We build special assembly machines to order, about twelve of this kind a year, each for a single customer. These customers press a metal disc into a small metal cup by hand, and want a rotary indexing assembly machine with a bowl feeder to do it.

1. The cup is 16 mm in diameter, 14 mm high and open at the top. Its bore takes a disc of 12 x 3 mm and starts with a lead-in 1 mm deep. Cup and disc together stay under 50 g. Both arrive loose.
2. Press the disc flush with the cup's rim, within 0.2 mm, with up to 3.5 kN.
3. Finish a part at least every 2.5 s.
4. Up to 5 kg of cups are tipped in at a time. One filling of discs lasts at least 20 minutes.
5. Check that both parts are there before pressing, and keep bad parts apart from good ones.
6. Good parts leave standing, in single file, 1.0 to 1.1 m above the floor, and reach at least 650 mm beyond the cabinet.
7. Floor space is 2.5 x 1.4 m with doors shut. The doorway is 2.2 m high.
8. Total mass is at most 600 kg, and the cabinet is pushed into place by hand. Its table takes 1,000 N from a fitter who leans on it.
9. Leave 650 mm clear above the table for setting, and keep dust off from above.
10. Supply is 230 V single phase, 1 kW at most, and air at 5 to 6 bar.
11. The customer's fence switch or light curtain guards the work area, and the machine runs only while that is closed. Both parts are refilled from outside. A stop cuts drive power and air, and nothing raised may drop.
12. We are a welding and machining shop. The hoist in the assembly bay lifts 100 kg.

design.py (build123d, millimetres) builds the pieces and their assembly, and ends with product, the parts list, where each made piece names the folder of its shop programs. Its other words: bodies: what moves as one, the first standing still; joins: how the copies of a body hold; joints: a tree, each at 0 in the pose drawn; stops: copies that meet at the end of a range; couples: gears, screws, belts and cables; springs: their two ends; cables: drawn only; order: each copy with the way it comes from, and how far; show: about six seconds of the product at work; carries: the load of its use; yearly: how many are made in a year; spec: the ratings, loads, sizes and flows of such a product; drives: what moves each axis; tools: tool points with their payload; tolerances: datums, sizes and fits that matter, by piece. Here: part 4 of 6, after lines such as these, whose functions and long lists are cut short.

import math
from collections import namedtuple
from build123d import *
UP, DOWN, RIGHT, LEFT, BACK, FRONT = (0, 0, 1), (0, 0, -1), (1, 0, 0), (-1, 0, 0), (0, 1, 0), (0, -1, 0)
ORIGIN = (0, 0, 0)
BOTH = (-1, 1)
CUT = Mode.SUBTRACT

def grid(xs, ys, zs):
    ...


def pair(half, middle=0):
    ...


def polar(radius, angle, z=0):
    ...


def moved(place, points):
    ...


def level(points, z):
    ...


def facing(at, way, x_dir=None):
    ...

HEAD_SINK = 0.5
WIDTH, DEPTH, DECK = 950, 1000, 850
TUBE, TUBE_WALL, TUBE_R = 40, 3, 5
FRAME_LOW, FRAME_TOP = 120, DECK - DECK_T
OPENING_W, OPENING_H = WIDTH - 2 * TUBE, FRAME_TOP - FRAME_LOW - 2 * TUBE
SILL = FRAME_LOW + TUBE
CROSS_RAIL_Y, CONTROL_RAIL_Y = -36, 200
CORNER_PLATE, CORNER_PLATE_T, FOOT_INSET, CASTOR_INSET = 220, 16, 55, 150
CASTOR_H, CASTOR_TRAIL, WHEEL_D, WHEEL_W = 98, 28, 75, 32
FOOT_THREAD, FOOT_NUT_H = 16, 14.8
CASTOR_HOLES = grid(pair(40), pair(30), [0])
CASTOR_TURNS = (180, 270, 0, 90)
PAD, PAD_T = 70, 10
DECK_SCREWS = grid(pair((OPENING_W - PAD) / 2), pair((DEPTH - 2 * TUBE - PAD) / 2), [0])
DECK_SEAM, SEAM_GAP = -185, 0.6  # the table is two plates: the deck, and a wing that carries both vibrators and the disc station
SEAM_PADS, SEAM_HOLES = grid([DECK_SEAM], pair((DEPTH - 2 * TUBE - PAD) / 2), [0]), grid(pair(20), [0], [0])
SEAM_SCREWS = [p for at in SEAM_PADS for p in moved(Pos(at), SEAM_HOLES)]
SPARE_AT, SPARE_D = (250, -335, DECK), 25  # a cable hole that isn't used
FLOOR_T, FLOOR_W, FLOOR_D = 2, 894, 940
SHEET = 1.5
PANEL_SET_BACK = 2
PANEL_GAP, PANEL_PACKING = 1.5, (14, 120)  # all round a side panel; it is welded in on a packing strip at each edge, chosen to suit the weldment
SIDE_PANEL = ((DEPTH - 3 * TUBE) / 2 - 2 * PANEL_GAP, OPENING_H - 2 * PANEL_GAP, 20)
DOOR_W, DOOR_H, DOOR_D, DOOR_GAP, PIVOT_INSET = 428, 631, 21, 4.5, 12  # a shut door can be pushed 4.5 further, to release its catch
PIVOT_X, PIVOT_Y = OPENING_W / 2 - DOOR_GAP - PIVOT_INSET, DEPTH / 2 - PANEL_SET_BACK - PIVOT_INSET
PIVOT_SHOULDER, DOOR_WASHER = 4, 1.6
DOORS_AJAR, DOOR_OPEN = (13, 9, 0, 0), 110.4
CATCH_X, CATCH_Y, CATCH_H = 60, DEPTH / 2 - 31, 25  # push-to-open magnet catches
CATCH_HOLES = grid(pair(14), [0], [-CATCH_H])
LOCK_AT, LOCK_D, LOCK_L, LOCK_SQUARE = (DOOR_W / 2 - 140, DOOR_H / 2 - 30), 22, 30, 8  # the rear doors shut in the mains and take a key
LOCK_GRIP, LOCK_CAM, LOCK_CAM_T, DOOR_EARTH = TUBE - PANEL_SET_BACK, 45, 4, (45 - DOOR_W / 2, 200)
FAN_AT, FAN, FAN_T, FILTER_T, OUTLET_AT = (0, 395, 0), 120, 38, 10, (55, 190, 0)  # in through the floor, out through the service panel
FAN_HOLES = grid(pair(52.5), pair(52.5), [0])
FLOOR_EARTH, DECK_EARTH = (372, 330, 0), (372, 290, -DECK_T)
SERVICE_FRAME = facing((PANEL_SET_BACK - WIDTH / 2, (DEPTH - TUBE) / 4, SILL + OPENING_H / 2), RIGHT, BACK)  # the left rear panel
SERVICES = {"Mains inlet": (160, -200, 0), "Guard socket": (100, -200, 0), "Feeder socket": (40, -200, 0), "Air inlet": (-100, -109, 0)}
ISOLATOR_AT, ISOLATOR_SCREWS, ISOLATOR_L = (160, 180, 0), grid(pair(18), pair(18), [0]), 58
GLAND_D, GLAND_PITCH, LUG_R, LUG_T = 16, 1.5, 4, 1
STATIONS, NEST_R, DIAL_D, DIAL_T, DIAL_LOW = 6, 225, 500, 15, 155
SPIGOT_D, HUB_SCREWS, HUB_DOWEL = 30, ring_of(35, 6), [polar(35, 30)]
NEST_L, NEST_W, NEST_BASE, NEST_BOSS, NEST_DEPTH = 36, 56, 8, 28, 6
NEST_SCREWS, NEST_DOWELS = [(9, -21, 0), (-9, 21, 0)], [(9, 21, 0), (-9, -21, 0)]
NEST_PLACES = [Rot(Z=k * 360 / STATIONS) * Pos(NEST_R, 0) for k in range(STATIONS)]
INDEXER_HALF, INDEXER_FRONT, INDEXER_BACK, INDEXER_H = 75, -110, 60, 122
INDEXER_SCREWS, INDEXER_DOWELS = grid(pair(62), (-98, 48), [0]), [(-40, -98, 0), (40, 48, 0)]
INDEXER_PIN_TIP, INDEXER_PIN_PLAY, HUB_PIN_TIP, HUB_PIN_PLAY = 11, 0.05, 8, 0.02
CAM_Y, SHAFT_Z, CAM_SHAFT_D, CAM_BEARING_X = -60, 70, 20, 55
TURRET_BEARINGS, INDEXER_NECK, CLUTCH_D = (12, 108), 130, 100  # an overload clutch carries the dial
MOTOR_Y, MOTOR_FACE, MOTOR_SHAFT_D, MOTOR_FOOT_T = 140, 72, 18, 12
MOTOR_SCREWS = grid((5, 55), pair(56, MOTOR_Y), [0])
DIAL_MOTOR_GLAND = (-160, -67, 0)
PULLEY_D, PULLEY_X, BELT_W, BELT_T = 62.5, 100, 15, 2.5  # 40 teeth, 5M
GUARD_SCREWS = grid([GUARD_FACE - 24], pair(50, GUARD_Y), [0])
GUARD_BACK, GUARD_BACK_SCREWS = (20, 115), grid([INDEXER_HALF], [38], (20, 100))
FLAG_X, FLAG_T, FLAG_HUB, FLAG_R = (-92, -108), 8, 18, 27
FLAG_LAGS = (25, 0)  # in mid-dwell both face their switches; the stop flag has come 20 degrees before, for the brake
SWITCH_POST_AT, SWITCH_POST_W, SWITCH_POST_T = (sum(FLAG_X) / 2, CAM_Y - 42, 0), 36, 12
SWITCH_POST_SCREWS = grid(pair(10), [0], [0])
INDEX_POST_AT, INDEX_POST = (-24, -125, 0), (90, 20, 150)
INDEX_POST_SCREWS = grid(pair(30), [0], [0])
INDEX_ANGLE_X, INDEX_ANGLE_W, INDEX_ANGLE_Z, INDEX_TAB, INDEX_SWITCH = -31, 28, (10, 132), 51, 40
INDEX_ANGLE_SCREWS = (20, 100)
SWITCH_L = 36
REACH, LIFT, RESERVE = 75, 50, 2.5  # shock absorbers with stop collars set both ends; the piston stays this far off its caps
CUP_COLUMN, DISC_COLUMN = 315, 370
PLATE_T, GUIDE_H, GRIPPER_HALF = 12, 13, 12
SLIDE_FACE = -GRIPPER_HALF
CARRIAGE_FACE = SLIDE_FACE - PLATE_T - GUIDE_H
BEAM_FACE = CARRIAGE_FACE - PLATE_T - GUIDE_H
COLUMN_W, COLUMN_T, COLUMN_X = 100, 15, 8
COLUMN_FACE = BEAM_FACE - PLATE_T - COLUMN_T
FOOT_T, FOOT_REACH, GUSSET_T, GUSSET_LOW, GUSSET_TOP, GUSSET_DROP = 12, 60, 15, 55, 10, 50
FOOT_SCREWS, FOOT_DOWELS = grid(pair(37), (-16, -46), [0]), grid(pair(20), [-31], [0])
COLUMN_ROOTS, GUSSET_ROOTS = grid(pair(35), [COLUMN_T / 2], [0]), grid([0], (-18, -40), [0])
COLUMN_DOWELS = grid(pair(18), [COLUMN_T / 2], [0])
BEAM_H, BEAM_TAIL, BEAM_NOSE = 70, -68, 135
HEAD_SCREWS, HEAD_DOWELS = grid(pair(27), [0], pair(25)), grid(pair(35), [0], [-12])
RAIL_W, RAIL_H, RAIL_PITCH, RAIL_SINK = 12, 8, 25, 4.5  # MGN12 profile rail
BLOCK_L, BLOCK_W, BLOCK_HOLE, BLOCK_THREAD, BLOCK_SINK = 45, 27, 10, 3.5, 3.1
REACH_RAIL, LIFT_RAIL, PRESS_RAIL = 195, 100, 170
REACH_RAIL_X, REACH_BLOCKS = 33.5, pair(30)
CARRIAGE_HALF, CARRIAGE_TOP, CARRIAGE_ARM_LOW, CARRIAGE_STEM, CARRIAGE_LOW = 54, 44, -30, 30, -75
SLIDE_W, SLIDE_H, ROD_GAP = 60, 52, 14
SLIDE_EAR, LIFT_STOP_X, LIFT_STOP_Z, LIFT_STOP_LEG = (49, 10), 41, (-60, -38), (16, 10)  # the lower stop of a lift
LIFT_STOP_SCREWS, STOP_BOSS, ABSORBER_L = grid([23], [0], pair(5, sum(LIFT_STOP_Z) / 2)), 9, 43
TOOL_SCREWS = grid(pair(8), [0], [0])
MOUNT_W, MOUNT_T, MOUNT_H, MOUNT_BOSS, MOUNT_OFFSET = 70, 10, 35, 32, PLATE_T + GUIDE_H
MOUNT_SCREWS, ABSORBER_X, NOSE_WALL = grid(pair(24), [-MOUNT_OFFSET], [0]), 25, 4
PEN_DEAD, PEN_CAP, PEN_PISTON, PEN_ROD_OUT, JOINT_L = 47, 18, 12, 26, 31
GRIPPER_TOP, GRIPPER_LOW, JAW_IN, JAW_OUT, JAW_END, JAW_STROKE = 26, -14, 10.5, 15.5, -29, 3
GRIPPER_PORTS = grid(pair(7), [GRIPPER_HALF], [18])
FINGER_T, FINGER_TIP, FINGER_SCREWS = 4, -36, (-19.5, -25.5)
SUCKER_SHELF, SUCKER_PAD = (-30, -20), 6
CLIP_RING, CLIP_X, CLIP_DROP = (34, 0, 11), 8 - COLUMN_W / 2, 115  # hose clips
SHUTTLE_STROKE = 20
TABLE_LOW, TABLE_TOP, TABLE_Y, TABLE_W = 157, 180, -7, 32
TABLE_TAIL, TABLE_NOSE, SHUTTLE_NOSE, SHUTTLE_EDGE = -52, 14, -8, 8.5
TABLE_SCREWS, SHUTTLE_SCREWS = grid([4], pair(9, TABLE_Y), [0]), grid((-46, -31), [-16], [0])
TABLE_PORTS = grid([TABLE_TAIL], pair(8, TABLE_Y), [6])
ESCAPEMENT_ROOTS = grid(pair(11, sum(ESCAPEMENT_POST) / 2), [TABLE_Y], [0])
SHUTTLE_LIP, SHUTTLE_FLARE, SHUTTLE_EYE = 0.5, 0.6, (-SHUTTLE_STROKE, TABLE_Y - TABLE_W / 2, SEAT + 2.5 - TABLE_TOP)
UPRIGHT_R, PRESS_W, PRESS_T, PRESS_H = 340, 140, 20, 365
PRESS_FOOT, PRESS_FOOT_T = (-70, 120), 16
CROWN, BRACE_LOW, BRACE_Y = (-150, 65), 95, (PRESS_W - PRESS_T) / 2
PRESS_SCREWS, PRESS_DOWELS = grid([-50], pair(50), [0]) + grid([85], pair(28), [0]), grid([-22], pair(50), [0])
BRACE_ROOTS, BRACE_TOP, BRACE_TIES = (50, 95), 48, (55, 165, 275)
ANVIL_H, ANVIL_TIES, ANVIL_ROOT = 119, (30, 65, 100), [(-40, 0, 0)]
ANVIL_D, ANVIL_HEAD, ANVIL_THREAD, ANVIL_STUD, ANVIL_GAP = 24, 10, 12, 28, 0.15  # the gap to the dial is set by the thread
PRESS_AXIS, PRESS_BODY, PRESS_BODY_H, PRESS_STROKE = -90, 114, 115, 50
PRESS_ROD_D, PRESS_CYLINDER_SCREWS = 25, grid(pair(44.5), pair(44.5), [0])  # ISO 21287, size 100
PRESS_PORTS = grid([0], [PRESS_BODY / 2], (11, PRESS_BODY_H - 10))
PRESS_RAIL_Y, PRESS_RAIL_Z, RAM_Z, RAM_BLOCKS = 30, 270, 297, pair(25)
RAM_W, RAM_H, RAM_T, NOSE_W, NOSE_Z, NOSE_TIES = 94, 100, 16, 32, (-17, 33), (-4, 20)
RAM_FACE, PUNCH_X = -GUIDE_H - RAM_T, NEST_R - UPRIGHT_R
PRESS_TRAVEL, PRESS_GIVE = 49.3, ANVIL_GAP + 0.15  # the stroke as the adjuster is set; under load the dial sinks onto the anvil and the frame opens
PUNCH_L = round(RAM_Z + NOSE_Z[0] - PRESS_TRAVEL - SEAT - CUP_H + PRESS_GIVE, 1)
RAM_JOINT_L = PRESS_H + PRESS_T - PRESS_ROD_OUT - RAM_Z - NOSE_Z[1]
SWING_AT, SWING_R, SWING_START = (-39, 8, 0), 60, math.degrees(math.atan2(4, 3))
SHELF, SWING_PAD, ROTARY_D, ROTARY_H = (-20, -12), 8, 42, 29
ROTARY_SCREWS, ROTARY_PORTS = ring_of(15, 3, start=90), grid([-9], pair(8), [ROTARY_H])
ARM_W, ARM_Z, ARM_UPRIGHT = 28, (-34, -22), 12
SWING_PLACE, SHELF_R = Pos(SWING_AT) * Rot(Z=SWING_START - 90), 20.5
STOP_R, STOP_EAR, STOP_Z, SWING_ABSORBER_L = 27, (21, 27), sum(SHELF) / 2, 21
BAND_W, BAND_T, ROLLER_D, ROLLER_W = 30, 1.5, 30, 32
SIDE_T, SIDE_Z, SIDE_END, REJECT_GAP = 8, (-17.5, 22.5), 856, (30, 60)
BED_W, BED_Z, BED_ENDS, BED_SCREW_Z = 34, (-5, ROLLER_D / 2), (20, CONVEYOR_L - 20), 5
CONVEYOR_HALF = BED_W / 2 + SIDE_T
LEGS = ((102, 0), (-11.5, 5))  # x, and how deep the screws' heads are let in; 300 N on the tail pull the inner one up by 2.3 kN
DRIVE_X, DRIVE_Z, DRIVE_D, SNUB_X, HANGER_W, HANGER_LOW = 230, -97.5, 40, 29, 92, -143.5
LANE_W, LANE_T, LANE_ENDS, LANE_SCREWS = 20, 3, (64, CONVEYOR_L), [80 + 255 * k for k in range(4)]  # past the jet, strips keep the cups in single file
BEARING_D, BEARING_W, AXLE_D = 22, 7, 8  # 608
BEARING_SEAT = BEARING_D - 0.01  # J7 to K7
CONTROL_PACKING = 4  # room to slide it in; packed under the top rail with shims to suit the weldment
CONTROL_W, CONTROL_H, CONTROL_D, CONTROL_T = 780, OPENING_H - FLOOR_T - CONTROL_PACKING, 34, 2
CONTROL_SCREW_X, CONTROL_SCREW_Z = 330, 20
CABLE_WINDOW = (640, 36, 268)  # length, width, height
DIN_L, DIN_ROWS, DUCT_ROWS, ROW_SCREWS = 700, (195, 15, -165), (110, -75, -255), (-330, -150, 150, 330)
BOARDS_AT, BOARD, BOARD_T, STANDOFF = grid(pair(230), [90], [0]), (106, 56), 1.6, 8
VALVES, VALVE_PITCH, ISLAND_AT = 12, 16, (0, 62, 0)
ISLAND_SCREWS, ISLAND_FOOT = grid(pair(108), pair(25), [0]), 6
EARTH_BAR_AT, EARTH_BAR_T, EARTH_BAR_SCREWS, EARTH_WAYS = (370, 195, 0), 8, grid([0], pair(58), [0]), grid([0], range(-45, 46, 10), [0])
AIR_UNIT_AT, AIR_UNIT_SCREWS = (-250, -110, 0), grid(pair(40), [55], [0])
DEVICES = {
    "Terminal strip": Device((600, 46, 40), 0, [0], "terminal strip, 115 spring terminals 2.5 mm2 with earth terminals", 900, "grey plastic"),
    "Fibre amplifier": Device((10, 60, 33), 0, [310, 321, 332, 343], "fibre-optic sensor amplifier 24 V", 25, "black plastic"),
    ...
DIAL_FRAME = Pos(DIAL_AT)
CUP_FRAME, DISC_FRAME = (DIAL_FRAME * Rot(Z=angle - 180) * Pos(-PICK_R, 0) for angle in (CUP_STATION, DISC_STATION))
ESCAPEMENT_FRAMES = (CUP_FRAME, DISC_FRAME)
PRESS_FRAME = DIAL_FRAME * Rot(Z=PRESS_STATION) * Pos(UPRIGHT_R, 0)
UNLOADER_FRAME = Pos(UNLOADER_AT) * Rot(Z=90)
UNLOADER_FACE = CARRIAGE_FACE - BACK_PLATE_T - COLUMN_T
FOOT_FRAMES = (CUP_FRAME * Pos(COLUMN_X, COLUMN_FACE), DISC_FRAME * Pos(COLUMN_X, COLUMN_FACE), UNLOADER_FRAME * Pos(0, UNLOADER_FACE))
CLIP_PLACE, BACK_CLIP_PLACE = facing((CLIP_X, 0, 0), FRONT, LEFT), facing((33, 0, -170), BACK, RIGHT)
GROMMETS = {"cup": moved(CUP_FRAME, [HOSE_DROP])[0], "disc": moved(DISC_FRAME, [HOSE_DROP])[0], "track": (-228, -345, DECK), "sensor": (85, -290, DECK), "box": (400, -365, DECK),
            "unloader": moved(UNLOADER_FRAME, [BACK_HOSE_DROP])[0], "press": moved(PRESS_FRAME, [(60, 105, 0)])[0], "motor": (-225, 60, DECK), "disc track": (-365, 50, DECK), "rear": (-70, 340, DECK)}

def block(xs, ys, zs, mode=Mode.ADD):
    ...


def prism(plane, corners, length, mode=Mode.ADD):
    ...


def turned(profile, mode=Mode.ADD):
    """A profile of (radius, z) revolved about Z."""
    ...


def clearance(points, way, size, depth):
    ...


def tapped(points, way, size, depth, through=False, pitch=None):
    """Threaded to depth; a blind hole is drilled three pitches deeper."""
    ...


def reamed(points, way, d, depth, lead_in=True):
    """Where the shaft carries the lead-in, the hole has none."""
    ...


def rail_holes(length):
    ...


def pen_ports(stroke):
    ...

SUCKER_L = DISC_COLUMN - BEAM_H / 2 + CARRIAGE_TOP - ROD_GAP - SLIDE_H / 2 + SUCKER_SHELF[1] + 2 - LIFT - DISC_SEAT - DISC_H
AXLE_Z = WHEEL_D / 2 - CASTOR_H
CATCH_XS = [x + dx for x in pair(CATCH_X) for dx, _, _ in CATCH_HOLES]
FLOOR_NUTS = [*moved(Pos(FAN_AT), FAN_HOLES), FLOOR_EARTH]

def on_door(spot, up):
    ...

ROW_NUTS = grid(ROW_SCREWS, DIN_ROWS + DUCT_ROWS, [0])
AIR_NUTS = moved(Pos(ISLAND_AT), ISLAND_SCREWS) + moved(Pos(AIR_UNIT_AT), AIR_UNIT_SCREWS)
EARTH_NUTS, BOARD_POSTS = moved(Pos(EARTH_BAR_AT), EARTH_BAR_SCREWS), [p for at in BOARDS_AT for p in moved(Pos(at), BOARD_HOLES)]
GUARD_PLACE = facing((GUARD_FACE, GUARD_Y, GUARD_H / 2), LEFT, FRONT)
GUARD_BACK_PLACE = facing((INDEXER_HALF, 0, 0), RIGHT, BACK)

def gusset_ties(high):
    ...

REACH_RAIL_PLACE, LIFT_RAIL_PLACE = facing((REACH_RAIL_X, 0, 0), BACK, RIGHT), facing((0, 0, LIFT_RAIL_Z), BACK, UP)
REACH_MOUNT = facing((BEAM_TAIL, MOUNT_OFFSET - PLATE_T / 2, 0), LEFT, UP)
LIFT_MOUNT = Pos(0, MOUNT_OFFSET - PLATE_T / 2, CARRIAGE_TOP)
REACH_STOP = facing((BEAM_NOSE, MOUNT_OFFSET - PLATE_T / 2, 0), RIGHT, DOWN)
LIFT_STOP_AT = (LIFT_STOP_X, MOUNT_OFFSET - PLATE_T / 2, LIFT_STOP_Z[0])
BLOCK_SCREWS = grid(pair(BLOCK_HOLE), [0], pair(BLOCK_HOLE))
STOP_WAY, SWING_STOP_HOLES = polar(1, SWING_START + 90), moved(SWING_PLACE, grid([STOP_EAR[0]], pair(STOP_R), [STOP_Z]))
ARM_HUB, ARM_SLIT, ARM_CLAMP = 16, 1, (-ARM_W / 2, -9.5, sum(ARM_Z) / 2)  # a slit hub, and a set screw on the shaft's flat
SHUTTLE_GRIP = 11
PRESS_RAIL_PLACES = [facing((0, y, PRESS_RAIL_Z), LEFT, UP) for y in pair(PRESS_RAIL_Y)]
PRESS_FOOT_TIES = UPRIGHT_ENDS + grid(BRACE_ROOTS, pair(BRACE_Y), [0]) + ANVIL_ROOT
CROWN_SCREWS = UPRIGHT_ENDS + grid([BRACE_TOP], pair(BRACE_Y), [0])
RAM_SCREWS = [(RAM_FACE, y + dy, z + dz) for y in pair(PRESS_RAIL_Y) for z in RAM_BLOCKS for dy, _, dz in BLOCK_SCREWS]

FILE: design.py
def make_lane_strip():  # flat, so that it serves the other side turned over; its notch clears the head of a leg's screw
    (start, end), inner = LANE_ENDS, LANE_W / 2
    with BuildPart() as part:
        prism(Plane.XY, [(start, BED_W / 2), (start + 20, inner), (end, inner), (end, CONVEYOR_HALF), (start, CONVEYOR_HALF)], LANE_T)
        block(pair(5, LEGS[0][0]), (BED_W / 2 - 1, CONVEYOR_HALF + 1), (0, LANE_T), CUT)
        clearance(grid(LANE_SCREWS, [CONVEYOR_HALF - SIDE_T / 2], [LANE_T]), UP, 3, LANE_T)
    return part.part


ROLLER_BORE = 18


def make_roller():
    r, half, seat = ROLLER_D / 2, ROLLER_W / 2, BEARING_SEAT / 2
    end = [(ROLLER_BORE / 2, half - BEARING_W), (seat, half - BEARING_W), (seat, half - 0.5), (seat + 0.5, half), (r - 0.5, half), (r, half - 0.5)]
    with BuildPart() as part:
        turned(end + [(x, -z) for x, z in end[::-1]])
    return part.part


def make_drive_roller():
    r, half = DRIVE_D / 2, ROLLER_W / 2
    with BuildPart() as part:
        turned([(0, -half), (r - 0.5, -half), (r, 0.5 - half), (r, half - 0.5), (r - 0.5, half), (0, half)])
        reamed([(0, 0, half)], UP, 10, ROLLER_W, lead_in=False)
        tapped([(r, 0, 0)], RIGHT, 5, r - 3, through=True)
    return part.part


# ==== How it goes together ====
# Set screws, nose nuts, door pivots, axle screws and all screws on the two vibrators go in with medium threadlocker.

PLACES, BODIES, JOINS, JOINTS, STOPS, COUPLES, DRIVES, SPRINGS, TOOLS, PORTS = {}, {"frame": []}, [], [], [], [], [], [], [], {}


THROUGH_DOOR = [(0, -700, 0)]

class Bench:
    """A group that is put together in its own frame, one step after another."""

    def __init__(self, name, frame=Location(), body="frame"):
        self.name, self.frame, self.body, self.steps = name, frame, body, []

    def point(self, p):
        return [round(v, 3) for v in (self.frame * Pos(p)).position]

    def way(self, v):
        return [round(c, 6) for c in (self.frame * Pos(v)).position - self.frame.position]

    def step(self, parts, way, travel, then=None, **words):
        """Puts the (piece, place, body) of parts in one step, from way, and gives their names; then: the moves that lead on outside."""
        names = []
        for piece, place, body in parts:
            PLACES.setdefault(piece, []).append(self.frame * place)
            names.append(f"{piece}-{len(PLACES[piece])}")
            BODIES.setdefault(body or self.body, []).append(names[-1])
        if then:
            words["path"] = [self.way(move) for move in (Vector(way) * travel, *then)]
        elif way:
            words.update({"from": self.way(way), "travel": travel})
        self.steps.append({"put": names, **words})
        return names

    def put(self, piece, place=Location(), way=UP, travel=60, body=None, **words):
        return self.step([(piece, place, body)], way, travel, **words)[0]

    def put_all(self, piece, places, way=UP, travel=60, body=None, then=None):
        return self.step([(piece, place, body) for place in places], way, travel, then)

    def screws(self, size, length, points, way, on=Location(), sunk=0, kind="Screw", body=None, then=None):
        """Screws in the face that looks along way; sunk: True in a standard counterbore, or its depth."""
        depth = size + HEAD_SINK if sunk is True else sunk
        places = [facing(Vector(p) - Vector(way) * depth, way) for p in moved(on, points)]
        return self.put_all(f"{kind} M{size}x{length}", places, tuple(way), length + depth + 2, body, then)

    def screws_under_deck(self, size, length, points, on=Location()):
        places = [facing(p, DOWN) for p in level(moved(on, points), FRAME_TOP - self.frame.position.Z)]
        self.put_all(f"Screw M{size}x{length}", places, DOWN, length + TUBE + 5, then=THROUGH_DOOR)

    def dowels(self, d, length, points, way, into, on=Location(), sunk=0, body=None, then=None):
        places = [facing(Vector(p) - Vector(way) * (length + sunk), way) for p in moved(on, points)]
        join("press", into, *self.put_all(f"Dowel {d}x{length}", places, way, length + sunk + 2, body, then))

    def rivet_nuts(self, size, points, way, into):
        join("crimp", into, *self.put_all(f"Rivet nut M{size}", [facing(p, way) for p in points], way, 16))

    def clinch_nuts(self, points, way, into):
        join("press", into, *self.put_all("Clinch nut", [facing(p, way) for p in points], way, 5))

    def hose_clip(self, place, way):
        self.put("Hose clip", place, way, 20)
        self.screws(4, 8, [(0, 0, 2)], way, place, kind="Button screw")

    def throttles(self, name, points, way, outlet, on=Location(), body=None, hose=4):
        places = [facing(p, way, outlet) for p in moved(on, points)]
        self.put_all(f"Throttle {hose}", places, way, 2 * hose, body)
        for place in places:
            self.port(name, (place * Pos(3.25 * hose, 0, 1.5 * hose)).position, outlet, body)

    def fibre(self, name, at, way, body=None):
        self.put("Fibre head", facing(at, way), way, 10, body)
        self.port(name, Vector(at) + Vector(way) * 7.5, way, body)

    def port(self, name, at, way, body=None):
        """Where a tube or lead leaves."""
        PORTS.setdefault(name, []).append((body or self.body, Vector(self.point(at)), Vector(self.way(way)).normalized()))

    def earth(self, at, way, body=None, length=8):
        """A ring terminal under a screw of its own, on a spot that is masked for coating."""
        self.put("Earth lug", facing(at, way), way, 10, body)
        self.screws(4, length, [at], way, sunk=-LUG_T, kind="Button screw", body=body)
        self.steps[-1]["travel"] = 12

    def leaf(self, piece, place, way, root, carries):
        """A leaf spring that is screwed to the frame at y = root, and to the body that it carries at -root."""
        ends = [[body, self.point((place * Pos(0, y)).position)] for body, y in (("frame", root), (carries, -root))]
        SPRINGS.append({"copy": self.put(piece, place, way, 15), "from": ends[0], "to": ends[1]})

    def mount(self, group, way=UP, travel=60):
        self.steps += [{"group": group.name, "steps": group.steps}, {"put": ["@" + group.name], "from": self.way(way), "travel": travel}]

    def joint(self, name, kind, on, at, axis, ends=None, stop=None, **words):
        JOINTS.append({"name": name, "type": kind, "on": on, "moves": name, "at": self.point(at), "axis": self.way(axis), **({"range": list(ends)} if ends else {}), **words})
        STOPS.extend({"joint": name, "at": end, "between": list(stop)} for end in (ends if stop else ()))


def join(how, first, *others):
    JOINS.extend([first, other, how] for other in others)


def drive(joint, by, rated, peak, speed, **words):
    DRIVES.append({"joint": joint, "by": list(by), "rated": rated, "peak": peak, "speed": speed, **words})


CORNERS = [(-1, -1), (1, -1), (1, 1), (-1, 1)]


def build_frame():
    """MIG-welded, then powder coated with its threads masked."""
    bench = Bench("frame")
    x, y, middle = WIDTH / 2 - TUBE / 2, DEPTH / 2 - TUBE / 2, SILL + OPENING_H / 2

    def ring(z, door_rail):
        rails = []
        for k, piece in enumerate((door_rail, "Side rail") * 2):
            rails.append(bench.put(piece, Rot(Z=90 * k) * Pos(0, -(y, x)[k % 2], z)))
        for k in range(4):
            join("weld", rails[k], rails[k - 1])
        return rails

    low = ring(FRAME_LOW + TUBE / 2, "Bottom door rail")
    sleeper = bench.put("Cross rail", Pos(0, CONTROL_RAIL_Y, FRAME_LOW + TUBE / 2))
    join("weld", sleeper, low[1], low[3])
    for k, (sx, sy) in enumerate(CORNERS):
        join("weld", bench.put("Corner plate", Pos(sx * WIDTH / 2, sy * DEPTH / 2, FRAME_LOW - CORNER_PLATE_T) * Rot(Z=90 * k), DOWN), low[k], low[k - 1])
    bench.rivet_nuts(6, grid(pair(CONTROL_SCREW_X), [CONTROL_RAIL_Y], [SILL]), UP, sleeper)
    sheet = Bench("floor")
    floor = sheet.put("Floor", Pos(0, 0, SILL))
    sheet.clinch_nuts(level(FLOOR_NUTS, SILL), DOWN, floor)
    bench.mount(sheet)
    join("weld", floor, *low)
    spots = [(sx * x, sy * y, 0) for sx, sy in CORNERS] + [(x, 0, 0), (-x, 0, 0)]
    legs = bench.put_all("Leg", [Pos(px, py, middle) * Rot(Z=math.copysign(90, px)) * Rot(Y=90) for px, py, _ in spots])
    top = ring(FRAME_TOP - TUBE / 2, "Top door rail")
    for leg, rails in zip(legs, [(0, 3), (0, 1), (1, 2), (2, 3), (1,), (3,)]):
        join("weld", leg, *(level_rails[k] for level_rails in (low, top) for k in rails))
    for rail in bench.put_all("Cross rail", [Pos(0, at, FRAME_TOP - TUBE / 2) * Rot(X=180) for at in (CROSS_RAIL_Y, CONTROL_RAIL_Y)]):
        join("weld", rail, top[1], top[3])
    bench.rivet_nuts(6, grid(pair(CONTROL_SCREW_X), [CONTROL_RAIL_Y], [FRAME_TOP - TUBE]), DOWN, rail)
    for k, s in zip((0, 2), BOTH):
        bench.rivet_nuts(6, grid(pair(PIVOT_X), [s * PIVOT_Y], [SILL]), UP, low[k])
        bench.rivet_nuts(6, grid(pair(PIVOT_X), [s * PIVOT_Y], [FRAME_TOP - TUBE]), DOWN, top[k])
        bench.rivet_nuts(4, grid(CATCH_XS, [s * CATCH_Y], [FRAME_TOP - TUBE]), DOWN, top[k])
    for pad, rails in zip(bench.put_all("Deck pad", [Pos(p) for p in level(DECK_SCREWS, FRAME_TOP - PAD_T)]), [(0, 3), (2, 3), (0, 1), (1, 2)]):
        join("weld", pad, *(top[k] for k in rails))
    for pad, rail in zip(bench.put_all("Seam pad", [Pos(p) for p in level(SEAM_PADS, FRAME_TOP - PAD_T)]), top[::2]):
        join("weld", pad, rail)
    for sx, post, rail in ((1, 4, 1), (-1, 5, 3)):
        for sy in BOTH:
            place = facing((sx * (WIDTH / 2 - PANEL_SET_BACK), sy * y / 2, middle), (-sx, 0, 0), BACK)
            if sx < 0 < sy:
                pan = Bench("service panel", place)
                panel = pan.put("Service panel")
                pan.clinch_nuts(level(moved(Pos(OUTLET_AT), FAN_HOLES), SHEET), UP, panel)
                bench.mount(pan, LEFT)
            else:
                panel = bench.put("Side panel", place, (sx, 0, 0))
            edges = {(0, -sx): top[rail], (0, sx): low[rail], (-sy, 0): legs[post], (sy, 0): legs[CORNERS.index((sx, sy))]}
            for (u, v), member in edges.items():
                seat = facing((u * SIDE_PANEL[0] / 2, v * SIDE_PANEL[1] / 2, TUBE_R + PANEL_PACKING[0] / 2), (u, v, 0), UP)
                join("weld", bench.put("Panel packing", place * seat, (sx, 0, 0), 30), panel, member)
    return bench


def fit_running_gear(bench):
    under = FRAME_LOW - CORNER_PLATE_T
    for k, (sx, sy) in enumerate(CORNERS):
        top = Pos(sx * (WIDTH / 2 - CASTOR_INSET), sy * (DEPTH / 2 - CASTOR_INSET), under)
        fork = top * Rot(Z=CASTOR_TURNS[k])
        wheel = fork * facing((CASTOR_TRAIL, 0, AXLE_Z), BACK)
        swivel, roll = f"castor {k + 1}", f"castor wheel {k + 1}"
        bench.step([("Castor plate", top * Rot(Z=90 * k), None), ("Castor fork", fork, swivel), ("Castor wheel", wheel, roll)], DOWN, 20)
        bench.screws(8, 16, level(CASTOR_HOLES, -4), DOWN, top * Rot(Z=90 * k))
        bench.joint(swivel, "hinge", "frame", top.position, UP)
        bench.joint(roll, "hinge", swivel, wheel.position, polar(1, CASTOR_TURNS[k] + 90))
        at = Pos(sx * (WIDTH / 2 - FOOT_INSET), sy * (DEPTH / 2 - FOOT_INSET))
        foot = Bench(f"foot {k + 1}")
        foot.put("Cabinet foot", at)
        foot.put("Nut M16", at * Pos(0, 0, under - FOOT_NUT_H), UP, 70)
        bench.mount(foot, DOWN, 50)


def fit_rear_door(bench, name, place, up):
    """The door with its earth stud and its lock; gives the door and the place of the lock."""
    leaf, stud = Bench(name, place, name), Pos(on_door(DOOR_EARTH, up))
    door = leaf.put("Left rear door" if up > 0 else "Right rear door")
    join("press", door, leaf.put("Stud", stud, DOWN, 12))
    leaf.put("Earth lug", stud * Pos(0, 0, SHEET), UP, 12)
    leaf.put("Nut M4", stud * Pos(0, 0, SHEET + LUG_T), UP, 12)
    leaf.port("door earth", (stud * Pos(0, -up * LUG_R, SHEET + 1.5)).position, (0, -up, 1))
    lock = Pos(on_door(LOCK_AT, up)) * Rot(Z=90 - 90 * up)
    parts = leaf.step([("Lock body", lock, None), ("Lock insert", lock, name + " lock")], DOWN, LOCK_GRIP + 10)
    leaf.put("Button nut", lock * Pos(0, 0, SHEET), UP, LOCK_GRIP + 10)
    leaf.joint(name + " lock", "hinge", name, lock.position, UP, (0, 90), parts, holds_by=parts)
    bench.mount(leaf, BACK)
    return door, place * lock


def fit_doors(bench, side):
    middle = SILL + DOOR_WASHER + DOOR_H / 2
    for k, (sx, sy) in enumerate(CORNERS):
        if sy != side:
            continue
        name, sense, pivot = f"door {k + 1}", -sx * sy, Pos(sx * PIVOT_X, sy * PIVOT_Y)
        catch_at = Pos(sx * CATCH_X, sy * CATCH_Y, FRAME_TOP - TUBE) * Rot(Z=90 + 90 * sy)
        catch = bench.put("Door catch", catch_at, DOWN, 20)
        bench.screws(4, 35, CATCH_HOLES, DOWN, catch_at)
        bench.put("Nylon washer", pivot * Pos(0, 0, SILL), UP, 10)
        shut = facing((0, 0, middle), (0, -sy, 0), (-sx, 0, 0)) * Pos(DOOR_W / 2 - PIVOT_INSET, 0, -PIVOT_INSET)
        place = pivot * Rot(Z=sense * DOORS_AJAR[k]) * shut
        door, lock = fit_rear_door(bench, name, place, sense) if sy > 0 else (bench.put("Door", place, FRONT, 60, name), None)
        through = [(0, -DEPTH - 50, 0)] if lock else [(sx * (CATCH_X - PIVOT_X), -27, 0), (0, 0, OPENING_H + 100)]
        bench.put("Door pivot", pivot * Pos(0, 0, SILL + PIVOT_SHOULDER), UP, 20, then=through)
        bench.put("Door pivot", pivot * facing((0, 0, FRAME_TOP - TUBE - PIVOT_SHOULDER), DOWN), DOWN, 20, then=through)
        if lock:  # its cam turns up behind the top rail
            bench.put("Lock cam", lock * Pos(0, 0, LOCK_GRIP), FRONT, PAD + 20, name + " lock", then=[(0, 0, 150)])
            bench.screws(6, 12, [(0, 0, LOCK_GRIP + LOCK_CAM_T)], FRONT, lock, kind="Button screw", body=name + " lock", then=[(0, -PAD, 0), (0, 0, 150)])
        ends = (-DOORS_AJAR[k], DOOR_OPEN - DOORS_AJAR[k])
        bench.joint(name, "hinge", "frame", (pivot * Pos(0, 0, middle)).position, (0, 0, sense), ends, **({"after": {name + " lock": 90}} if lock else {}))
        STOPS.extend({"joint": name, "at": end, "between": [door, other]} for end, other in zip(ends, (catch, f"Leg-{k + 1}")))


def fit_front_doors(machine):
    fit_doors(machine, -1)


CONTROL_FRAME = facing((0, CONTROL_RAIL_Y + CONTROL_SCREW_Z, SILL + FLOOR_T + CONTROL_H / 2), FRONT, RIGHT)
REAR_FRAME = CONTROL_FRAME * Rot(Y=180)


def build_controls():
    bench = Bench("controls", CONTROL_FRAME)
    plate, rear = bench.put("Control plate"), Rot(Y=180)
    bench.clinch_nuts(level(ROW_NUTS + EARTH_NUTS, CONTROL_T), UP, plate)
    bench.clinch_nuts(AIR_NUTS, DOWN, plate)
    join("snap", plate, bench.put("Cable frame", Pos(0, CABLE_WINDOW[2]), UP, 10))
    join("press", plate, *bench.put_all("Standoff", [Pos(p) for p in BOARD_POSTS], DOWN, 12))
    bench.put("Earth bar", Pos(EARTH_BAR_AT) * rear, DOWN, 20)
    bench.screws(4, 12, level(EARTH_NUTS, -EARTH_BAR_T), DOWN)
    rails = bench.put_all("DIN rail", [rear * Pos(0, y) for y in DIN_ROWS], DOWN)
    bench.screws(4, 6, grid(ROW_SCREWS, DIN_ROWS, [-1]), DOWN, kind="Button screw")
    for name, device in sorted(DEVICES.items(), key=lambda item: item[1].places[0]):
        for x in device.places:
            join("clamp", rails[device.row], bench.put(name, rear * Pos(x, DIN_ROWS[device.row]), LEFT, DIN_L / 2 - x + device.size[0] / 2 + 10))
    bench.put_all("Wire duct", [rear * Pos(0, y) for y in DUCT_ROWS], DOWN)
    bench.screws(4, 6, grid(ROW_SCREWS, DUCT_ROWS, [-1.5]), DOWN, kind="Button screw")
    bench.put_all("Valve board", [Pos(at) for at in level(BOARDS_AT, STANDOFF)])
    bench.screws(3, 6, level(BOARD_POSTS, STANDOFF + BOARD_T), UP)
    bench.put("Valve island", Pos(ISLAND_AT) * Pos(0, 0, CONTROL_T))
    bench.screws(4, 10, level(ISLAND_SCREWS, CONTROL_T + ISLAND_FOOT), UP, Pos(ISLAND_AT))
    bench.put("Air unit", Pos(AIR_UNIT_AT) * Pos(0, 0, CONTROL_T))
    bench.screws(4, 8, level(AIR_UNIT_SCREWS, CONTROL_T + 3), UP, Pos(AIR_UNIT_AT), kind="Button screw")
    return bench


def fit_gland(bench, place, wall, piece="Gland"):
    way = tuple((place * Pos(UP)).position - place.position)
    bench.step([(name, place, None) for name in ([piece, "Feeder plug"] if piece == "Feeder socket" else [piece])], way, 28)
    bench.put("Gland nut", place * Pos(0, 0, -wall - 5), tuple(-Vector(way)), 10 if piece == "Gland" else 25)


def fit_services(machine):
    bench, isolator = Bench("services", SERVICE_FRAME), Pos(ISOLATOR_AT)
    for piece, at in SERVICES.items():
        fit_gland(bench, facing(at, DOWN), SHEET, piece)
    bench.put("Main switch", isolator * Pos(0, 0, SHEET), UP, 80, then=[(DEPTH / 4, 0, 0)])
    bench.put("Switch handle", isolator * Rot(X=180), DOWN, 15)
    bench.screws(4, 12, level(ISOLATOR_SCREWS, -4), DOWN, isolator, kind="Button screw")
    bench.put("Filter", Pos(OUTLET_AT) * Rot(X=180), DOWN, 20)
    bench.screws(4, 16, level(FAN_HOLES, -FILTER_T), DOWN, Pos(OUTLET_AT))
    machine.steps += bench.steps


def fit_cabinet(bench):
    bench.mount(build_frame())
    fit_running_gear(bench)
    fit_services(bench)
    bench.mount(build_controls(), BACK, 420)
    bench.screws(6, 16, grid(pair(CONTROL_SCREW_X), [CONTROL_RAIL_Y], [SILL + FLOOR_T + CONTROL_T]), UP, kind="Button screw")
    packings = grid(pair(CONTROL_SCREW_X), [CONTROL_RAIL_Y], [FRAME_TOP - TUBE - CONTROL_PACKING])
    bench.put_all("Packing", [Pos(p) for p in packings], BACK, 40)
    bench.screws(6, 20, packings, DOWN, Pos(0, 0, -CONTROL_T), kind="Button screw")
    bench.earth(level([FLOOR_EARTH], SILL + FLOOR_T)[0], UP, length=6)
    fan = Pos(FAN_AT) * Pos(0, 0, SILL + FLOOR_T)
    bench.put("Filter", fan, BACK, 30)
    bench.put("Fan", fan * Pos(0, 0, FILTER_T), BACK, 30)
    bench.screws(4, 55, level(FAN_HOLES, FILTER_T + FAN_T), UP, fan)
    fit_doors(bench, 1)
    top = Bench("deck", Pos(0, 0, DECK))
    deck = top.put("Deck")
    top.earth(DECK_EARTH, DOWN)
    bench.mount(top)
    wing = bench.put("Deck wing", Pos(0, 0, DECK))
    bench.screws(10, 25, level(DECK_SCREWS + SEAM_SCREWS, DECK), UP, kind="Countersunk screw")
    for grommet, (x, _, _) in zip(bench.put_all("Grommet", [Pos(at) for at in GROMMETS.values()], UP, 25), GROMMETS.values()):
        join("snap", deck if x > DECK_SEAM else wing, grommet)
    join("snap", deck, bench.put("Blind grommet", Pos(SPARE_AT), UP, 25))


def fit_switch(bench, name, face, way, nuts):
    """An M8 switch that looks along way; nuts: how far behind its face each nut begins."""
    back = tuple(-Vector(way))
    bench.put("Proximity switch" if name.startswith("cam") else "Photo switch", facing(face, way), back, 40)
    for at in nuts:
        bench.put("Nut M8x1", facing(Vector(face) + Vector(back) * at, back), way if at < max(nuts) else back, 30)
    bench.port(name, Vector(face) + Vector(back) * SWITCH_L, back)


def fit_dial(machine):
    bench = Bench("dial drive", DIAL_FRAME)
    cam, motor = facing((0, CAM_Y, SHAFT_Z), RIGHT, UP), facing((MOTOR_FACE, MOTOR_Y, SHAFT_Z), RIGHT, UP)
    parts = [("Indexer housing", Location(), None), ("Indexer turret", Location(), "dial"), ("Indexer camshaft", cam, "camshaft"), ("Overload clutch", Location(), "dial")]
    parts += [("Turret bearing", Pos(0, 0, z), None) for z in TURRET_BEARINGS]
    for s in BOTH:
        parts += [("Camshaft bearing", facing((s * CAM_BEARING_X, CAM_Y, SHAFT_Z), (s, 0, 0)), None), ("Indexer cap", facing((s * INDEXER_HALF, CAM_Y, SHAFT_Z), (s, 0, 0)), None)]
    first, second = (Vector(p) for p in level(INDEXER_DOWELS, INDEXER_PIN_TIP))
    bench.dowels(6, 24, [first], UP, "Deck-1")
    join("press", "Deck-1", bench.put("Diamond pin 6x24", facing(second, DOWN, second - first), UP, 26))
    _, turret, camshaft, *_ = bench.step(parts, UP, 30)
    bench.screws_under_deck(8, 30, INDEXER_SCREWS)
    bench.put("Guard back", GUARD_BACK_PLACE, RIGHT, 20)
    bench.screws(4, 8, GUARD_BACK_SCREWS, RIGHT, Pos(SHEET, 0), kind="Button screw")
    stator, rotor = bench.step([("Dial motor", Pos(motor.position), None), ("Dial motor shaft", motor, "dial motor")], UP, 30)
    bench.put_all("Washer M8", [Pos(p) for p in level(MOTOR_SCREWS, MOTOR_FOOT_T)], UP, 10)
    bench.screws(8, 25, level(MOTOR_SCREWS, MOTOR_FOOT_T + 1.6), UP)  # the slots tension the belt
    gland = Pos(motor.position) * facing(DIAL_MOTOR_GLAND, LEFT)
    bench.put("Gland", gland, LEFT, 12, then=[(0, -30, 0), (0, 0, 200)])
    bench.port("dial motor", gland.position + Vector(10, 0, 0), LEFT)
    pulleys = []
    for piece, y, d, body in (("Motor pulley", MOTOR_Y, MOTOR_SHAFT_D, "dial motor"), ("Limiter pulley", CAM_Y, CAM_SHAFT_D, "camshaft")):
        pulleys.append(bench.put(piece, facing((PULLEY_X, y, SHAFT_Z), RIGHT, UP), RIGHT, 50, body))
        bench.screws(5, 8, [(PULLEY_X - 15, y, SHAFT_Z + d / 2 + 10.49)], UP, kind="Set screw", body=body)
    belt = bench.put("Toothed belt", facing((PULLEY_X, 0, 0), RIGHT, BACK), None, in_place="wound")  # endless, laid on with the motor slack
    guard = Bench("belt guard", DIAL_FRAME)
    guard.clinch_nuts(level(GUARD_SCREWS, SHEET), UP, guard.put("Belt guard", GUARD_PLACE))
    bench.mount(guard, RIGHT, 50)
    bench.screws_under_deck(4, 20, GUARD_SCREWS)
    for x, lag in zip(FLAG_X, FLAG_LAGS):
        turn = Rot(X=-90 - lag)
        flag = Pos(x, CAM_Y, SHAFT_Z) * turn * facing((FLAG_T / 2, 0, 0), LEFT, DOWN)
        bench.put("Cam flag", flag, LEFT, 35, "camshaft")
        bench.screws(4, 8, [(x, CAM_Y, SHAFT_Z)], (turn * Pos(UP)).position, sunk=-FLAG_HUB + 0.01, kind="Set screw", body="camshaft")
        bench.steps[-1]["travel"] = 12
    bench.put("Switch post", Pos(SWITCH_POST_AT))
    bench.screws_under_deck(5, 25, SWITCH_POST_SCREWS, Pos(SWITCH_POST_AT))
    face = CAM_Y - FLAG_R - 1.5
    for name, x in zip(("cam stop", "cam safe"), FLAG_X):
        fit_switch(bench, name, (x, face, SHAFT_Z), BACK, [face - SWITCH_POST_AT[1] + SWITCH_POST_T / 2])
    post, front = Bench("index post", DIAL_FRAME * Pos(INDEX_POST_AT)), -INDEX_POST[1] / 2
    post.put("Index post")
    post.put("Index angle", facing((INDEX_ANGLE_X, front - INDEX_TAB / 2, INDEX_ANGLE_Z[1]), DOWN, BACK), FRONT)
    post.screws(4, 10, grid([INDEX_ANGLE_X], [front - 2], INDEX_ANGLE_SCREWS), FRONT)
    face = DIAL_LOW - 3  # in station it looks through a sight hole
    above = face - INDEX_ANGLE_Z[1]
    fit_switch(post, "dial index", (INDEX_ANGLE_X, front - INDEX_SWITCH, face), UP, [above - 4, above + 2])
    bench.mount(post)
    bench.screws_under_deck(6, 25, INDEX_POST_SCREWS, Pos(INDEX_POST_AT))

    plate, top = Bench("dial plate", DIAL_FRAME * Pos(0, 0, DIAL_LOW), "dial"), Pos(0, 0, DIAL_T)
    dial = plate.put("Dial")
    plate.put_all("Nest", [top * place for place in NEST_PLACES])
    plate.dowels(5, 20, [p for place in NEST_PLACES for p in moved(top * place, level(NEST_DOWELS, NEST_BASE))], UP, dial)
    plate.screws(5, 20, [p for place in NEST_PLACES for p in moved(top * place, level(NEST_SCREWS, NEST_BASE))], UP)
    bench.mount(plate, UP, 30)
    join("press", dial, bench.put("Diamond pin 8x20", facing(level(HUB_DOWEL, DIAL_LOW - HUB_PIN_TIP)[0], UP, HUB_DOWEL[0]), UP, 25, "dial"))
    bench.screws(8, 25, level(HUB_SCREWS, DIAL_LOW + DIAL_T), UP, body="dial")
    machine.steps += bench.steps

    bench.joint("dial", "hinge", "frame", (0, 0, DIAL_LOW), DOWN)
    bench.joint("camshaft", "hinge", "frame", cam.position, RIGHT)
    bench.joint("dial motor", "hinge", "frame", motor.position, RIGHT)
    COUPLES.append({"follows": "camshaft", "drive": "dial", "ratio": STATIONS, "between": [camshaft, turret], "unit": True})  # the mean over step and dwell
    COUPLES.append({"follows": "dial motor", "drive": "camshaft", "between": pulleys, "belt": belt})
    # The limiter slips at the belt's 12 N m; in mid-step the cam gives 2.56 x 0.8 of that. 0.29 kg m2 in 0.48 s asks 7.3 N m.
    # Near the dwell the cam gives far more, so the clutch under the dial lets go at 25 N m: 110 N at a nest.
    drive("dial", (stator, rotor), 24, 25, 124, brake=True)  # 60 degrees in three quarters of a turn at 1400 rpm / 15


def fit_press(machine):
    bench, on_foot = Bench("press", PRESS_FRAME), Pos(0, 0, PRESS_FOOT_T)
    foot = bench.put("Press foot")
    bench.put("Upright", on_foot)
    bench.put_all("Brace", [on_foot * Pos(0, y) for y in pair(BRACE_Y)], RIGHT)
    bench.screws(8, 25, grid([0], pair(BRACE_Y), BRACE_TIES), LEFT, on_foot, True)
    anvil = Bench("anvil", PRESS_FRAME)
    anvil.put("Anvil", facing((PUNCH_X, 0, DIAL_LOW - ANVIL_GAP - ANVIL_HEAD), DOWN))
    anvil.put("Thin nut M12", on_foot * Pos(PUNCH_X, 0, ANVIL_H), DOWN, ANVIL_STUD)
    bench.put("Anvil bracket", on_foot, LEFT)
    bench.mount(anvil, UP, ANVIL_STUD)
    bench.screws(8, 25, grid([PRESS_T], [0], ANVIL_TIES), RIGHT, on_foot, True)
    bench.screws(8, 20, PRESS_FOOT_TIES, DOWN, sunk=True)
    bench.put_all("Press rail", PRESS_RAIL_PLACES, LEFT, 20)
    bench.screws(3, 10, [p for place in PRESS_RAIL_PLACES for p in moved(place, level(rail_holes(PRESS_RAIL), RAIL_H))], LEFT, sunk=RAIL_SINK)
    for z in RAM_BLOCKS:
        bench.put_all("Rail block", [facing((0, y, RAM_Z + z), LEFT, UP) for y in pair(PRESS_RAIL_Y)], UP, 120, "press")
    ram = Bench("ram", PRESS_FRAME * Pos(0, 0, RAM_Z), "press")
    ram.put("Ram plate")
    ram.put("Ram nose", way=LEFT)
    ram.screws(8, 25, grid([-GUIDE_H], [0], NOSE_TIES), RIGHT, sunk=True)
    punch = ram.put("Punch", Pos(PUNCH_X, 0, NOSE_Z[0]), DOWN, 20)
    bench.mount(ram, LEFT)
    bench.screws(3, 16, RAM_SCREWS, LEFT, Pos(0, 0, RAM_Z), BLOCK_SINK, body="press")
    head, axis = Bench("press head", PRESS_FRAME * Pos(0, 0, PRESS_H)), Pos(PRESS_AXIS, 0, PRESS_T)
    head.put("Crown")
    cylinder = head.step([("Press cylinder", axis, None), ("Press rod", axis, "press")], UP, 70)
    head.screws(10, 25, PRESS_CYLINDER_SCREWS, DOWN, Pos(PRESS_AXIS, 0), True)
    head.put("Ram joint", Pos(PRESS_AXIS, 0, RAM_Z + NOSE_Z[1] - PRESS_H), DOWN, RAM_JOINT_L, "press")
    head.throttles("press", PRESS_PORTS, BACK, RIGHT, axis, hose=8)
    head.port("press switches", (PRESS_AXIS - 26, PRESS_BODY / 2 - 3, PRESS_T + 30), BACK)
    bench.mount(head)
    bench.screws(8, 25, level(CROWN_SCREWS, PRESS_H + PRESS_T), UP, sunk=True)
    bench.screws(12, 55, [(PRESS_AXIS, 0, RAM_Z + NOSE_Z[0])], DOWN, sunk=True, body="press")
    machine.mount(bench, bench.way(RIGHT), 80)
    fixing = Bench("press fixing", PRESS_FRAME)
    for p in level(PRESS_DOWELS, PRESS_FOOT_T):
        fixing.dowels(6, 24, [p], UP, foot, sunk=3, then=[(0, 3 * p[1], 0)])
    for p in level(PRESS_SCREWS, PRESS_FOOT_T):
        fixing.screws(8, 20, [p], UP, sunk=True, then=[(0, 3 * p[1], 0) if p[0] < 0 else (100, 0, 0)])
    machine.steps += fixing.steps
    bench.joint("press", "slide", "frame", (-GUIDE_H, 0, RAM_Z), DOWN, (0, PRESS_TRAVEL), cylinder)
    drive("press", cylinder, 3500, 4200, 100)  # 100 mm bore less a 25 mm rod, at 5 and 6 bar, less 5% for the seals
    TOOLS.append({"on": punch, "at": bench.point((PUNCH_X, 0, RAM_Z + NOSE_Z[0] - PUNCH_L)), "payload_kg": 0})


def fit_column(bench, place, column, gusset, high):
    on_foot = place * Pos(0, 0, FOOT_T)
    name = bench.put(column, on_foot)
    bench.put(gusset, on_foot, FRONT)
    bench.screws(6, 20, gusset_ties(high), BACK, on_foot * Pos(0, COLUMN_T), True)
    foot = bench.put("Column foot", place, DOWN)
    bench.dowels(6, 24, COLUMN_DOWELS, DOWN, foot, place)
    bench.screws(6, 20, COLUMN_ROOTS + GUSSET_ROOTS, DOWN, place, True)
    return name, foot


def fit_head(bench, place, column, high):
    head = place * Pos(0, 0, high - BEAM_H / 2)
    bench.dowels(6, 24, HEAD_DOWELS, FRONT, column, head, 2)
    bench.screws(6, 20, HEAD_SCREWS, FRONT, head, True)


def fix_foot(machine, frame, foot):
    bench = Bench("foot", frame)
    bench.dowels(6, 24, level(FOOT_DOWELS, FOOT_T), UP, foot)
    bench.screws(8, 16, level(FOOT_SCREWS, FOOT_T), UP, sunk=True)
    machine.steps += bench.steps


def fit_absorber(bench, seat, gap, t, on):
    """A shock absorber that stands gap out of a holder of thickness t, and its lock nut; the seat's +Z points away from the slide."""
    way = tuple((seat * Pos(UP)).position - seat.position)
    absorber = bench.put("Shock absorber", seat * Pos(0, 0, -gap), way, 35, on)
    bench.put("Nut M8x1", seat * Pos(0, 0, t), way, 35, on)
    return absorber


def fit_cylinder(bench, name, mount, way, outlet, travel, out, on, speed, slider, far_stop):
    """A pen cylinder on its mount, with floating joint, shock absorber and throttles; out: how far the slider has come from that absorber."""
    stroke = round(travel + 2 * RESERVE)
    bench.put("Floating joint", mount * Pos(0, 0, -ROD_GAP - out), way, 12, name)
    bench.put("Thin nut M5", mount * Pos(0, 0, JOINT_L - ROD_GAP - out), way, 12, name)
    nose = mount * Pos(0, 0, MOUNT_H)
    unit = Bench(name + " cylinder", bench.frame * nose, on)
    unit.put("Cylinder mount", Pos(0, 0, -MOUNT_H))
    parts = unit.step([(f"Cylinder 16x{stroke}", Location(), None), (f"Piston rod {stroke}", Pos(0, 0, -RESERVE - out), name)], UP, 40 + out)
    unit.put("Nose nut", facing((0, 0, -NOSE_WALL), DOWN), DOWN, 40 + out)
    bench.mount(unit, way, 40 + out)
    bench.screws(5, 12, level(MOUNT_SCREWS, MOUNT_T), way, mount, True, body=on)
    near_stop = fit_absorber(bench, mount * Pos(ABSORBER_X, 0), ROD_GAP, MOUNT_T, on)
    bench.throttles(name, pen_ports(stroke), BACK, outlet, nose, on)
    bench.port(name + " switches", (nose * Pos(0, 11, PEN_CAP + 9)).position + Vector(outlet) * 2.5, outlet, on)
    bench.joint(name, "slide", on, mount.position, tuple(-Vector(way)), (-out, travel - out))
    STOPS.extend({"joint": name, "at": end, "between": [slider, stop]} for end, stop in ((-out, near_stop), (travel - out, far_stop)))
    drive(name, parts, 86, 103, speed)  # 16 mm bore less a 5 mm rod, at 5 and 6 bar, less 5% for the seals


def fit_lift(bench, name, plate, on, down, outlet=LEFT):
    """Rail, slide and cylinder on the plate; gives the place of the tool."""
    rail, slide = plate * LIFT_RAIL_PLACE, plate * Pos(0, GUIDE_H + PLATE_T, CARRIAGE_TOP - ROD_GAP - SLIDE_H / 2 - down)
    bench.put("Lift rail", rail, BACK, 20, on)
    bench.screws(3, 10, level(rail_holes(LIFT_RAIL), RAIL_H), BACK, rail, RAIL_SINK, body=on)
    bench.put("Lift stop", plate, BACK, 20, on)
    bench.screws(4, 12, LIFT_STOP_SCREWS, BACK, plate * Pos(0, LIFT_STOP_LEG[1]), True, body=on)
    (low, top), ear = LIFT_STOP_Z, CARRIAGE_TOP - ROD_GAP - SLIDE_EAR[1] - LIFT
    stop = fit_absorber(bench, plate * facing(level([LIFT_STOP_AT], top)[0], DOWN), ear - top, top - low, on)
    bench.put("Rail block", slide * facing((0, -GUIDE_H - PLATE_T, 0), BACK, UP), UP, 110, name)
    slider = bench.put("Slide", slide, BACK, 20, name)
    bench.screws(3, 12, BLOCK_SCREWS, BACK, slide, BLOCK_SINK, body=name)
    fit_cylinder(bench, name, plate * LIFT_MOUNT, UP, outlet, LIFT, down, on, 200, slider, stop)
    return slide * Pos(0, GRIPPER_HALF)

def fit_gripper(bench, name, place, on, outlet):
    hand = Bench(name + " gripper", bench.frame * place, on)
    jaws = [(f"{name} jaw {k + 1}", Rot(Z=180 * k), (1 - 2 * k, 0, 0)) for k in range(2)]
    case, *sliders = hand.step([("Gripper", Location(), None)] + [("Gripper jaw", turn, body) for body, turn, _ in jaws], UP, 20)
    for (body, turn, way), slider in zip(jaws, sliders):
        hand.put("Finger", turn, way, 20, body)
        hand.screws(3, 8, grid([JAW_OUT + FINGER_T], [0], FINGER_SCREWS), way, turn, body=body)
        hand.joint(body, "slide", on, (0, 0, GRIPPER_LOW), tuple(-Vector(way)), (0, JAW_STROKE), (case, slider))
        drive(body, (case, slider), 34, 41, 30)
    hand.throttles(name + " gripper", GRIPPER_PORTS, BACK, outlet)
    hand.port(name + " gripper switches", (-14, 5.5, GRIPPER_TOP - 1), outlet)
    out = tuple((place * Pos(BACK)).position - place.position)
    bench.mount(hand, out, 30)
    bench.screws(4, 35, TOOL_SCREWS, out, place * Pos(0, GRIPPER_HALF), body=on)
    TOOLS.append({"on": case, "at": hand.point((0, 0, FINGER_TIP + 3)), "payload_kg": 0.05})


def build_transfer(name, frame, high, out):
    bench, reach, lift = Bench(name + " transfer", frame), name + " reach", name + " lift"
    at, z = Pos(COLUMN_X, COLUMN_FACE), high - BEAM_H / 2
    column, foot = fit_column(bench, at, f"{name.title()} column", "Gusset" if high == CUP_COLUMN else "Tall gusset", high)
    beam, carriage = Pos(0, BEAM_FACE, z), Pos(out, CARRIAGE_FACE, z)
    bench.put("Beam", beam, BACK)
    fit_head(bench, at, column, high)
    bench.hose_clip(at * Pos(0, 0, high - CLIP_DROP) * CLIP_PLACE, FRONT)
    bench.put("Reach rail", beam * REACH_RAIL_PLACE, BACK, 20)
    bench.screws(3, 10, level(rail_holes(REACH_RAIL), RAIL_H), BACK, beam * REACH_RAIL_PLACE, RAIL_SINK)
    for x in REACH_BLOCKS:
        bench.put("Rail block", beam * facing((out + x, 0, 0), BACK, RIGHT), RIGHT, REACH_RAIL, reach)
    slider = bench.put("Carriage", carriage, BACK, 20, reach)
    bench.screws(3, 12, [p for x in REACH_BLOCKS for p in moved(Pos(x, 0), BLOCK_SCREWS)], BACK, carriage, BLOCK_SINK, body=reach)
    bench.put("Reach stop", beam * REACH_STOP, RIGHT, 20)
    bench.screws(5, 12, level(MOUNT_SCREWS, MOUNT_T), RIGHT, beam * REACH_STOP, True)
    stop = fit_absorber(bench, beam * REACH_STOP, BEAM_NOSE - CARRIAGE_HALF - REACH, MOUNT_T, "frame")
    fit_cylinder(bench, reach, beam * REACH_MOUNT, LEFT, DOWN, REACH, out, "frame", 300, slider, stop)
    return bench, foot, fit_lift(bench, lift, carriage, reach, 0)


def fit_escapement(machine, name, frame, shuttle):
    bench, table = Bench(name, frame), Pos(0, 0, TABLE_LOW)
    bench.put("Escapement post")
    parts = bench.step([("Slide table", table, None), ("Slide table top", table, name)], UP, 20)
    bench.screws(4, 20, level(TABLE_SCREWS, 15), UP, table, True)
    bench.put(shuttle, Pos(0, 0, TABLE_TOP), UP, 20, name)
    bench.screws(3, 16, level(SHUTTLE_SCREWS, TABLE_TOP + SHUTTLE_GRIP), UP, body=name)
    bench.steps[-1]["travel"] = 35
    bench.throttles(name, TABLE_PORTS, LEFT, DOWN, table)
    bench.port(name + " switches", (TABLE_TAIL + 7, TABLE_Y - TABLE_W / 2 - 1.5, TABLE_LOW + 5), LEFT)
    if shuttle == "Cup shuttle":
        bench.fibre("cup ready", Vector(SHUTTLE_EYE) + Vector(0, 0, TABLE_TOP), FRONT, name)
    machine.mount(bench, UP, 20)
    machine.screws_under_deck(6, 25, moved(frame, ESCAPEMENT_ROOTS))
    bench.joint(name, "slide", "frame", (SHUTTLE_NOSE, TABLE_Y, TABLE_TOP), RIGHT, (0, SHUTTLE_STROKE), parts)
    drive(name, parts, 38, 45, 150)  # two 8 mm bores at 5 and 6 bar


def fit_transfers(machine):
    fit_escapement(machine, "cup escapement", ESCAPEMENT_FRAMES[0], "Cup shuttle")
    fit_escapement(machine, "disc escapement", ESCAPEMENT_FRAMES[1], "Disc shuttle")
    bench, foot, tool = build_transfer("disc", DISC_FRAME, DISC_COLUMN, 0)
    stem, sucker = tool * Pos(0, 0, SUCKER_SHELF[1] + 2), Bench("suction cup", DISC_FRAME, "disc lift")
    cup = sucker.put("Suction cup", stem)
    sucker.put("Nut M8x1", tool * Pos(0, 0, SUCKER_SHELF[0] - 4), UP, 20)
    sucker.put("Sucker holder", tool, UP, 20)
    sucker.throttles("suction", [ORIGIN], UP, LEFT, stem)
    bench.mount(sucker, BACK, 30)
    bench.screws(4, 16, TOOL_SCREWS, BACK, tool * Pos(0, SLIDE_FACE + SUCKER_PAD), body="disc lift")
    TOOLS.append({"on": cup, "at": bench.point((stem * Pos(0, 0, -SUCKER_L)).position), "payload_kg": 0.05})
    machine.mount(bench, UP, 200)
    fix_foot(machine, FOOT_FRAMES[1], foot)
    bench, foot, tool = build_transfer("cup", CUP_FRAME, CUP_COLUMN, REACH)
    fit_gripper(bench, "cup", tool, "cup lift", (-1, 0, 1))
    machine.mount(bench, UP, 200)
    fix_foot(machine, FOOT_FRAMES[0], foot)


def fit_unloader(machine):
    bench, lift, swing = Bench("unloader", UNLOADER_FRAME), "unloader lift", "unloader swing"
    at, plate = Pos(0, UNLOADER_FACE), Pos(0, CARRIAGE_FACE, CUP_COLUMN - BEAM_H / 2)
    column, foot = fit_column(bench, at, "Unloader column", "Gusset", CUP_COLUMN)
    bench.put("Back plate", plate, BACK)
    fit_head(bench, at, column, CUP_COLUMN)
    bench.hose_clip(plate * BACK_CLIP_PLACE, BACK)
    tool = fit_lift(bench, lift, plate, "frame", LIFT, RIGHT)
    wrist, axis = Bench("swing head", UNLOADER_FRAME * tool, lift), Pos(SWING_AT)
    shelf, arm = axis * Pos(0, 0, SHELF[1]), SWING_PLACE
    wrist.put("Swing bracket")
    stops = wrist.put_all("Swing absorber", [arm * facing((ARM_W / 2, y, STOP_Z), LEFT, UP) for y in (STOP_R, -STOP_R)], STOP_WAY, 15)
    wrist.put_all("Nut M4x0.5", [arm * facing((STOP_EAR[1], y, STOP_Z), RIGHT, UP) for y in pair(STOP_R)], tuple(-Vector(STOP_WAY)), 10)
    parts = wrist.step([("Rotary actuator", shelf, None), ("Rotary vane", shelf * Rot(Z=SWING_START), swing)], UP, 30)
    wrist.screws(3, 10, level(ROTARY_SCREWS, SHELF[0]), DOWN, axis, True)
    wrist.throttles(swing, ROTARY_PORTS, UP, RIGHT, shelf)
    wrist.port(swing + " switches", (shelf * Pos(16, 0, ROTARY_H + 3)).position, RIGHT)
    bench.mount(wrist, DOWN, 80)
    bench.screws(4, 16, TOOL_SCREWS, BACK, tool * Pos(0, SLIDE_FACE + SWING_PAD), body=lift)
    lever = bench.put("Swing arm", tool * arm, DOWN, 50, swing)
    bench.screws(4, 10, [(-12.5, 0, sum(ARM_Z) / 2)], STOP_WAY, tool * arm, kind="Set screw", body=swing)
    bench.screws(4, 20, [ARM_CLAMP], STOP_WAY, tool * arm, True, body=swing)
    join("clamp", lever, parts[1])
    wrist.joint(swing, "hinge", lift, SWING_AT, UP, (0, 180))
    STOPS.extend({"joint": swing, "at": end, "between": [lever, stop]} for end, stop in zip((0, 180), stops))  # 0.025 J at the mean speed and 0.1 J at twice that; each takes 0.3 J
    drive(swing, parts, 0.7, 0.85, 450)
    fit_gripper(bench, "unloader", tool * arm * Pos(0, SWING_R), swing, UP)
    machine.mount(bench, UP, 100)
    fix_foot(machine, FOOT_FRAMES[2], foot)


def fit_roller(bench, name, x, z, shoulder):
    """A roller on two 608 bearings, on a shoulder screw that ends at the back wall."""
    half, place = ROLLER_W / 2, facing((x, 0, z), BACK)
    roller = Bench(name, bench.frame * place, name)
    shell = roller.put("Roller")
    roller.put("Bearing spacer", Pos(0, 0, BEARING_W - half), UP, 30, "frame")
    for way, low in ((UP, half - BEARING_W), (DOWN, -half)):
        _, outer = roller.step([("Bearing inner ring", Pos(0, 0, low), "frame"), ("Bearing outer ring", Pos(0, 0, low), None)], way, 12)
        join("press", shell, outer)
    for way, low in ((UP, half), (DOWN, -half - 1)):
        roller.put("Shim", Pos(0, 0, low), way, 5, "frame")
    bench.mount(roller, DOWN if z else UP, 45)
    bench.put(f"Axle screw {shoulder}", facing((x, BED_W / 2 - shoulder, z), FRONT), FRONT, shoulder + 12)
    bench.joint(name, "hinge", "frame", (x, 0, z), BACK)
    return shell
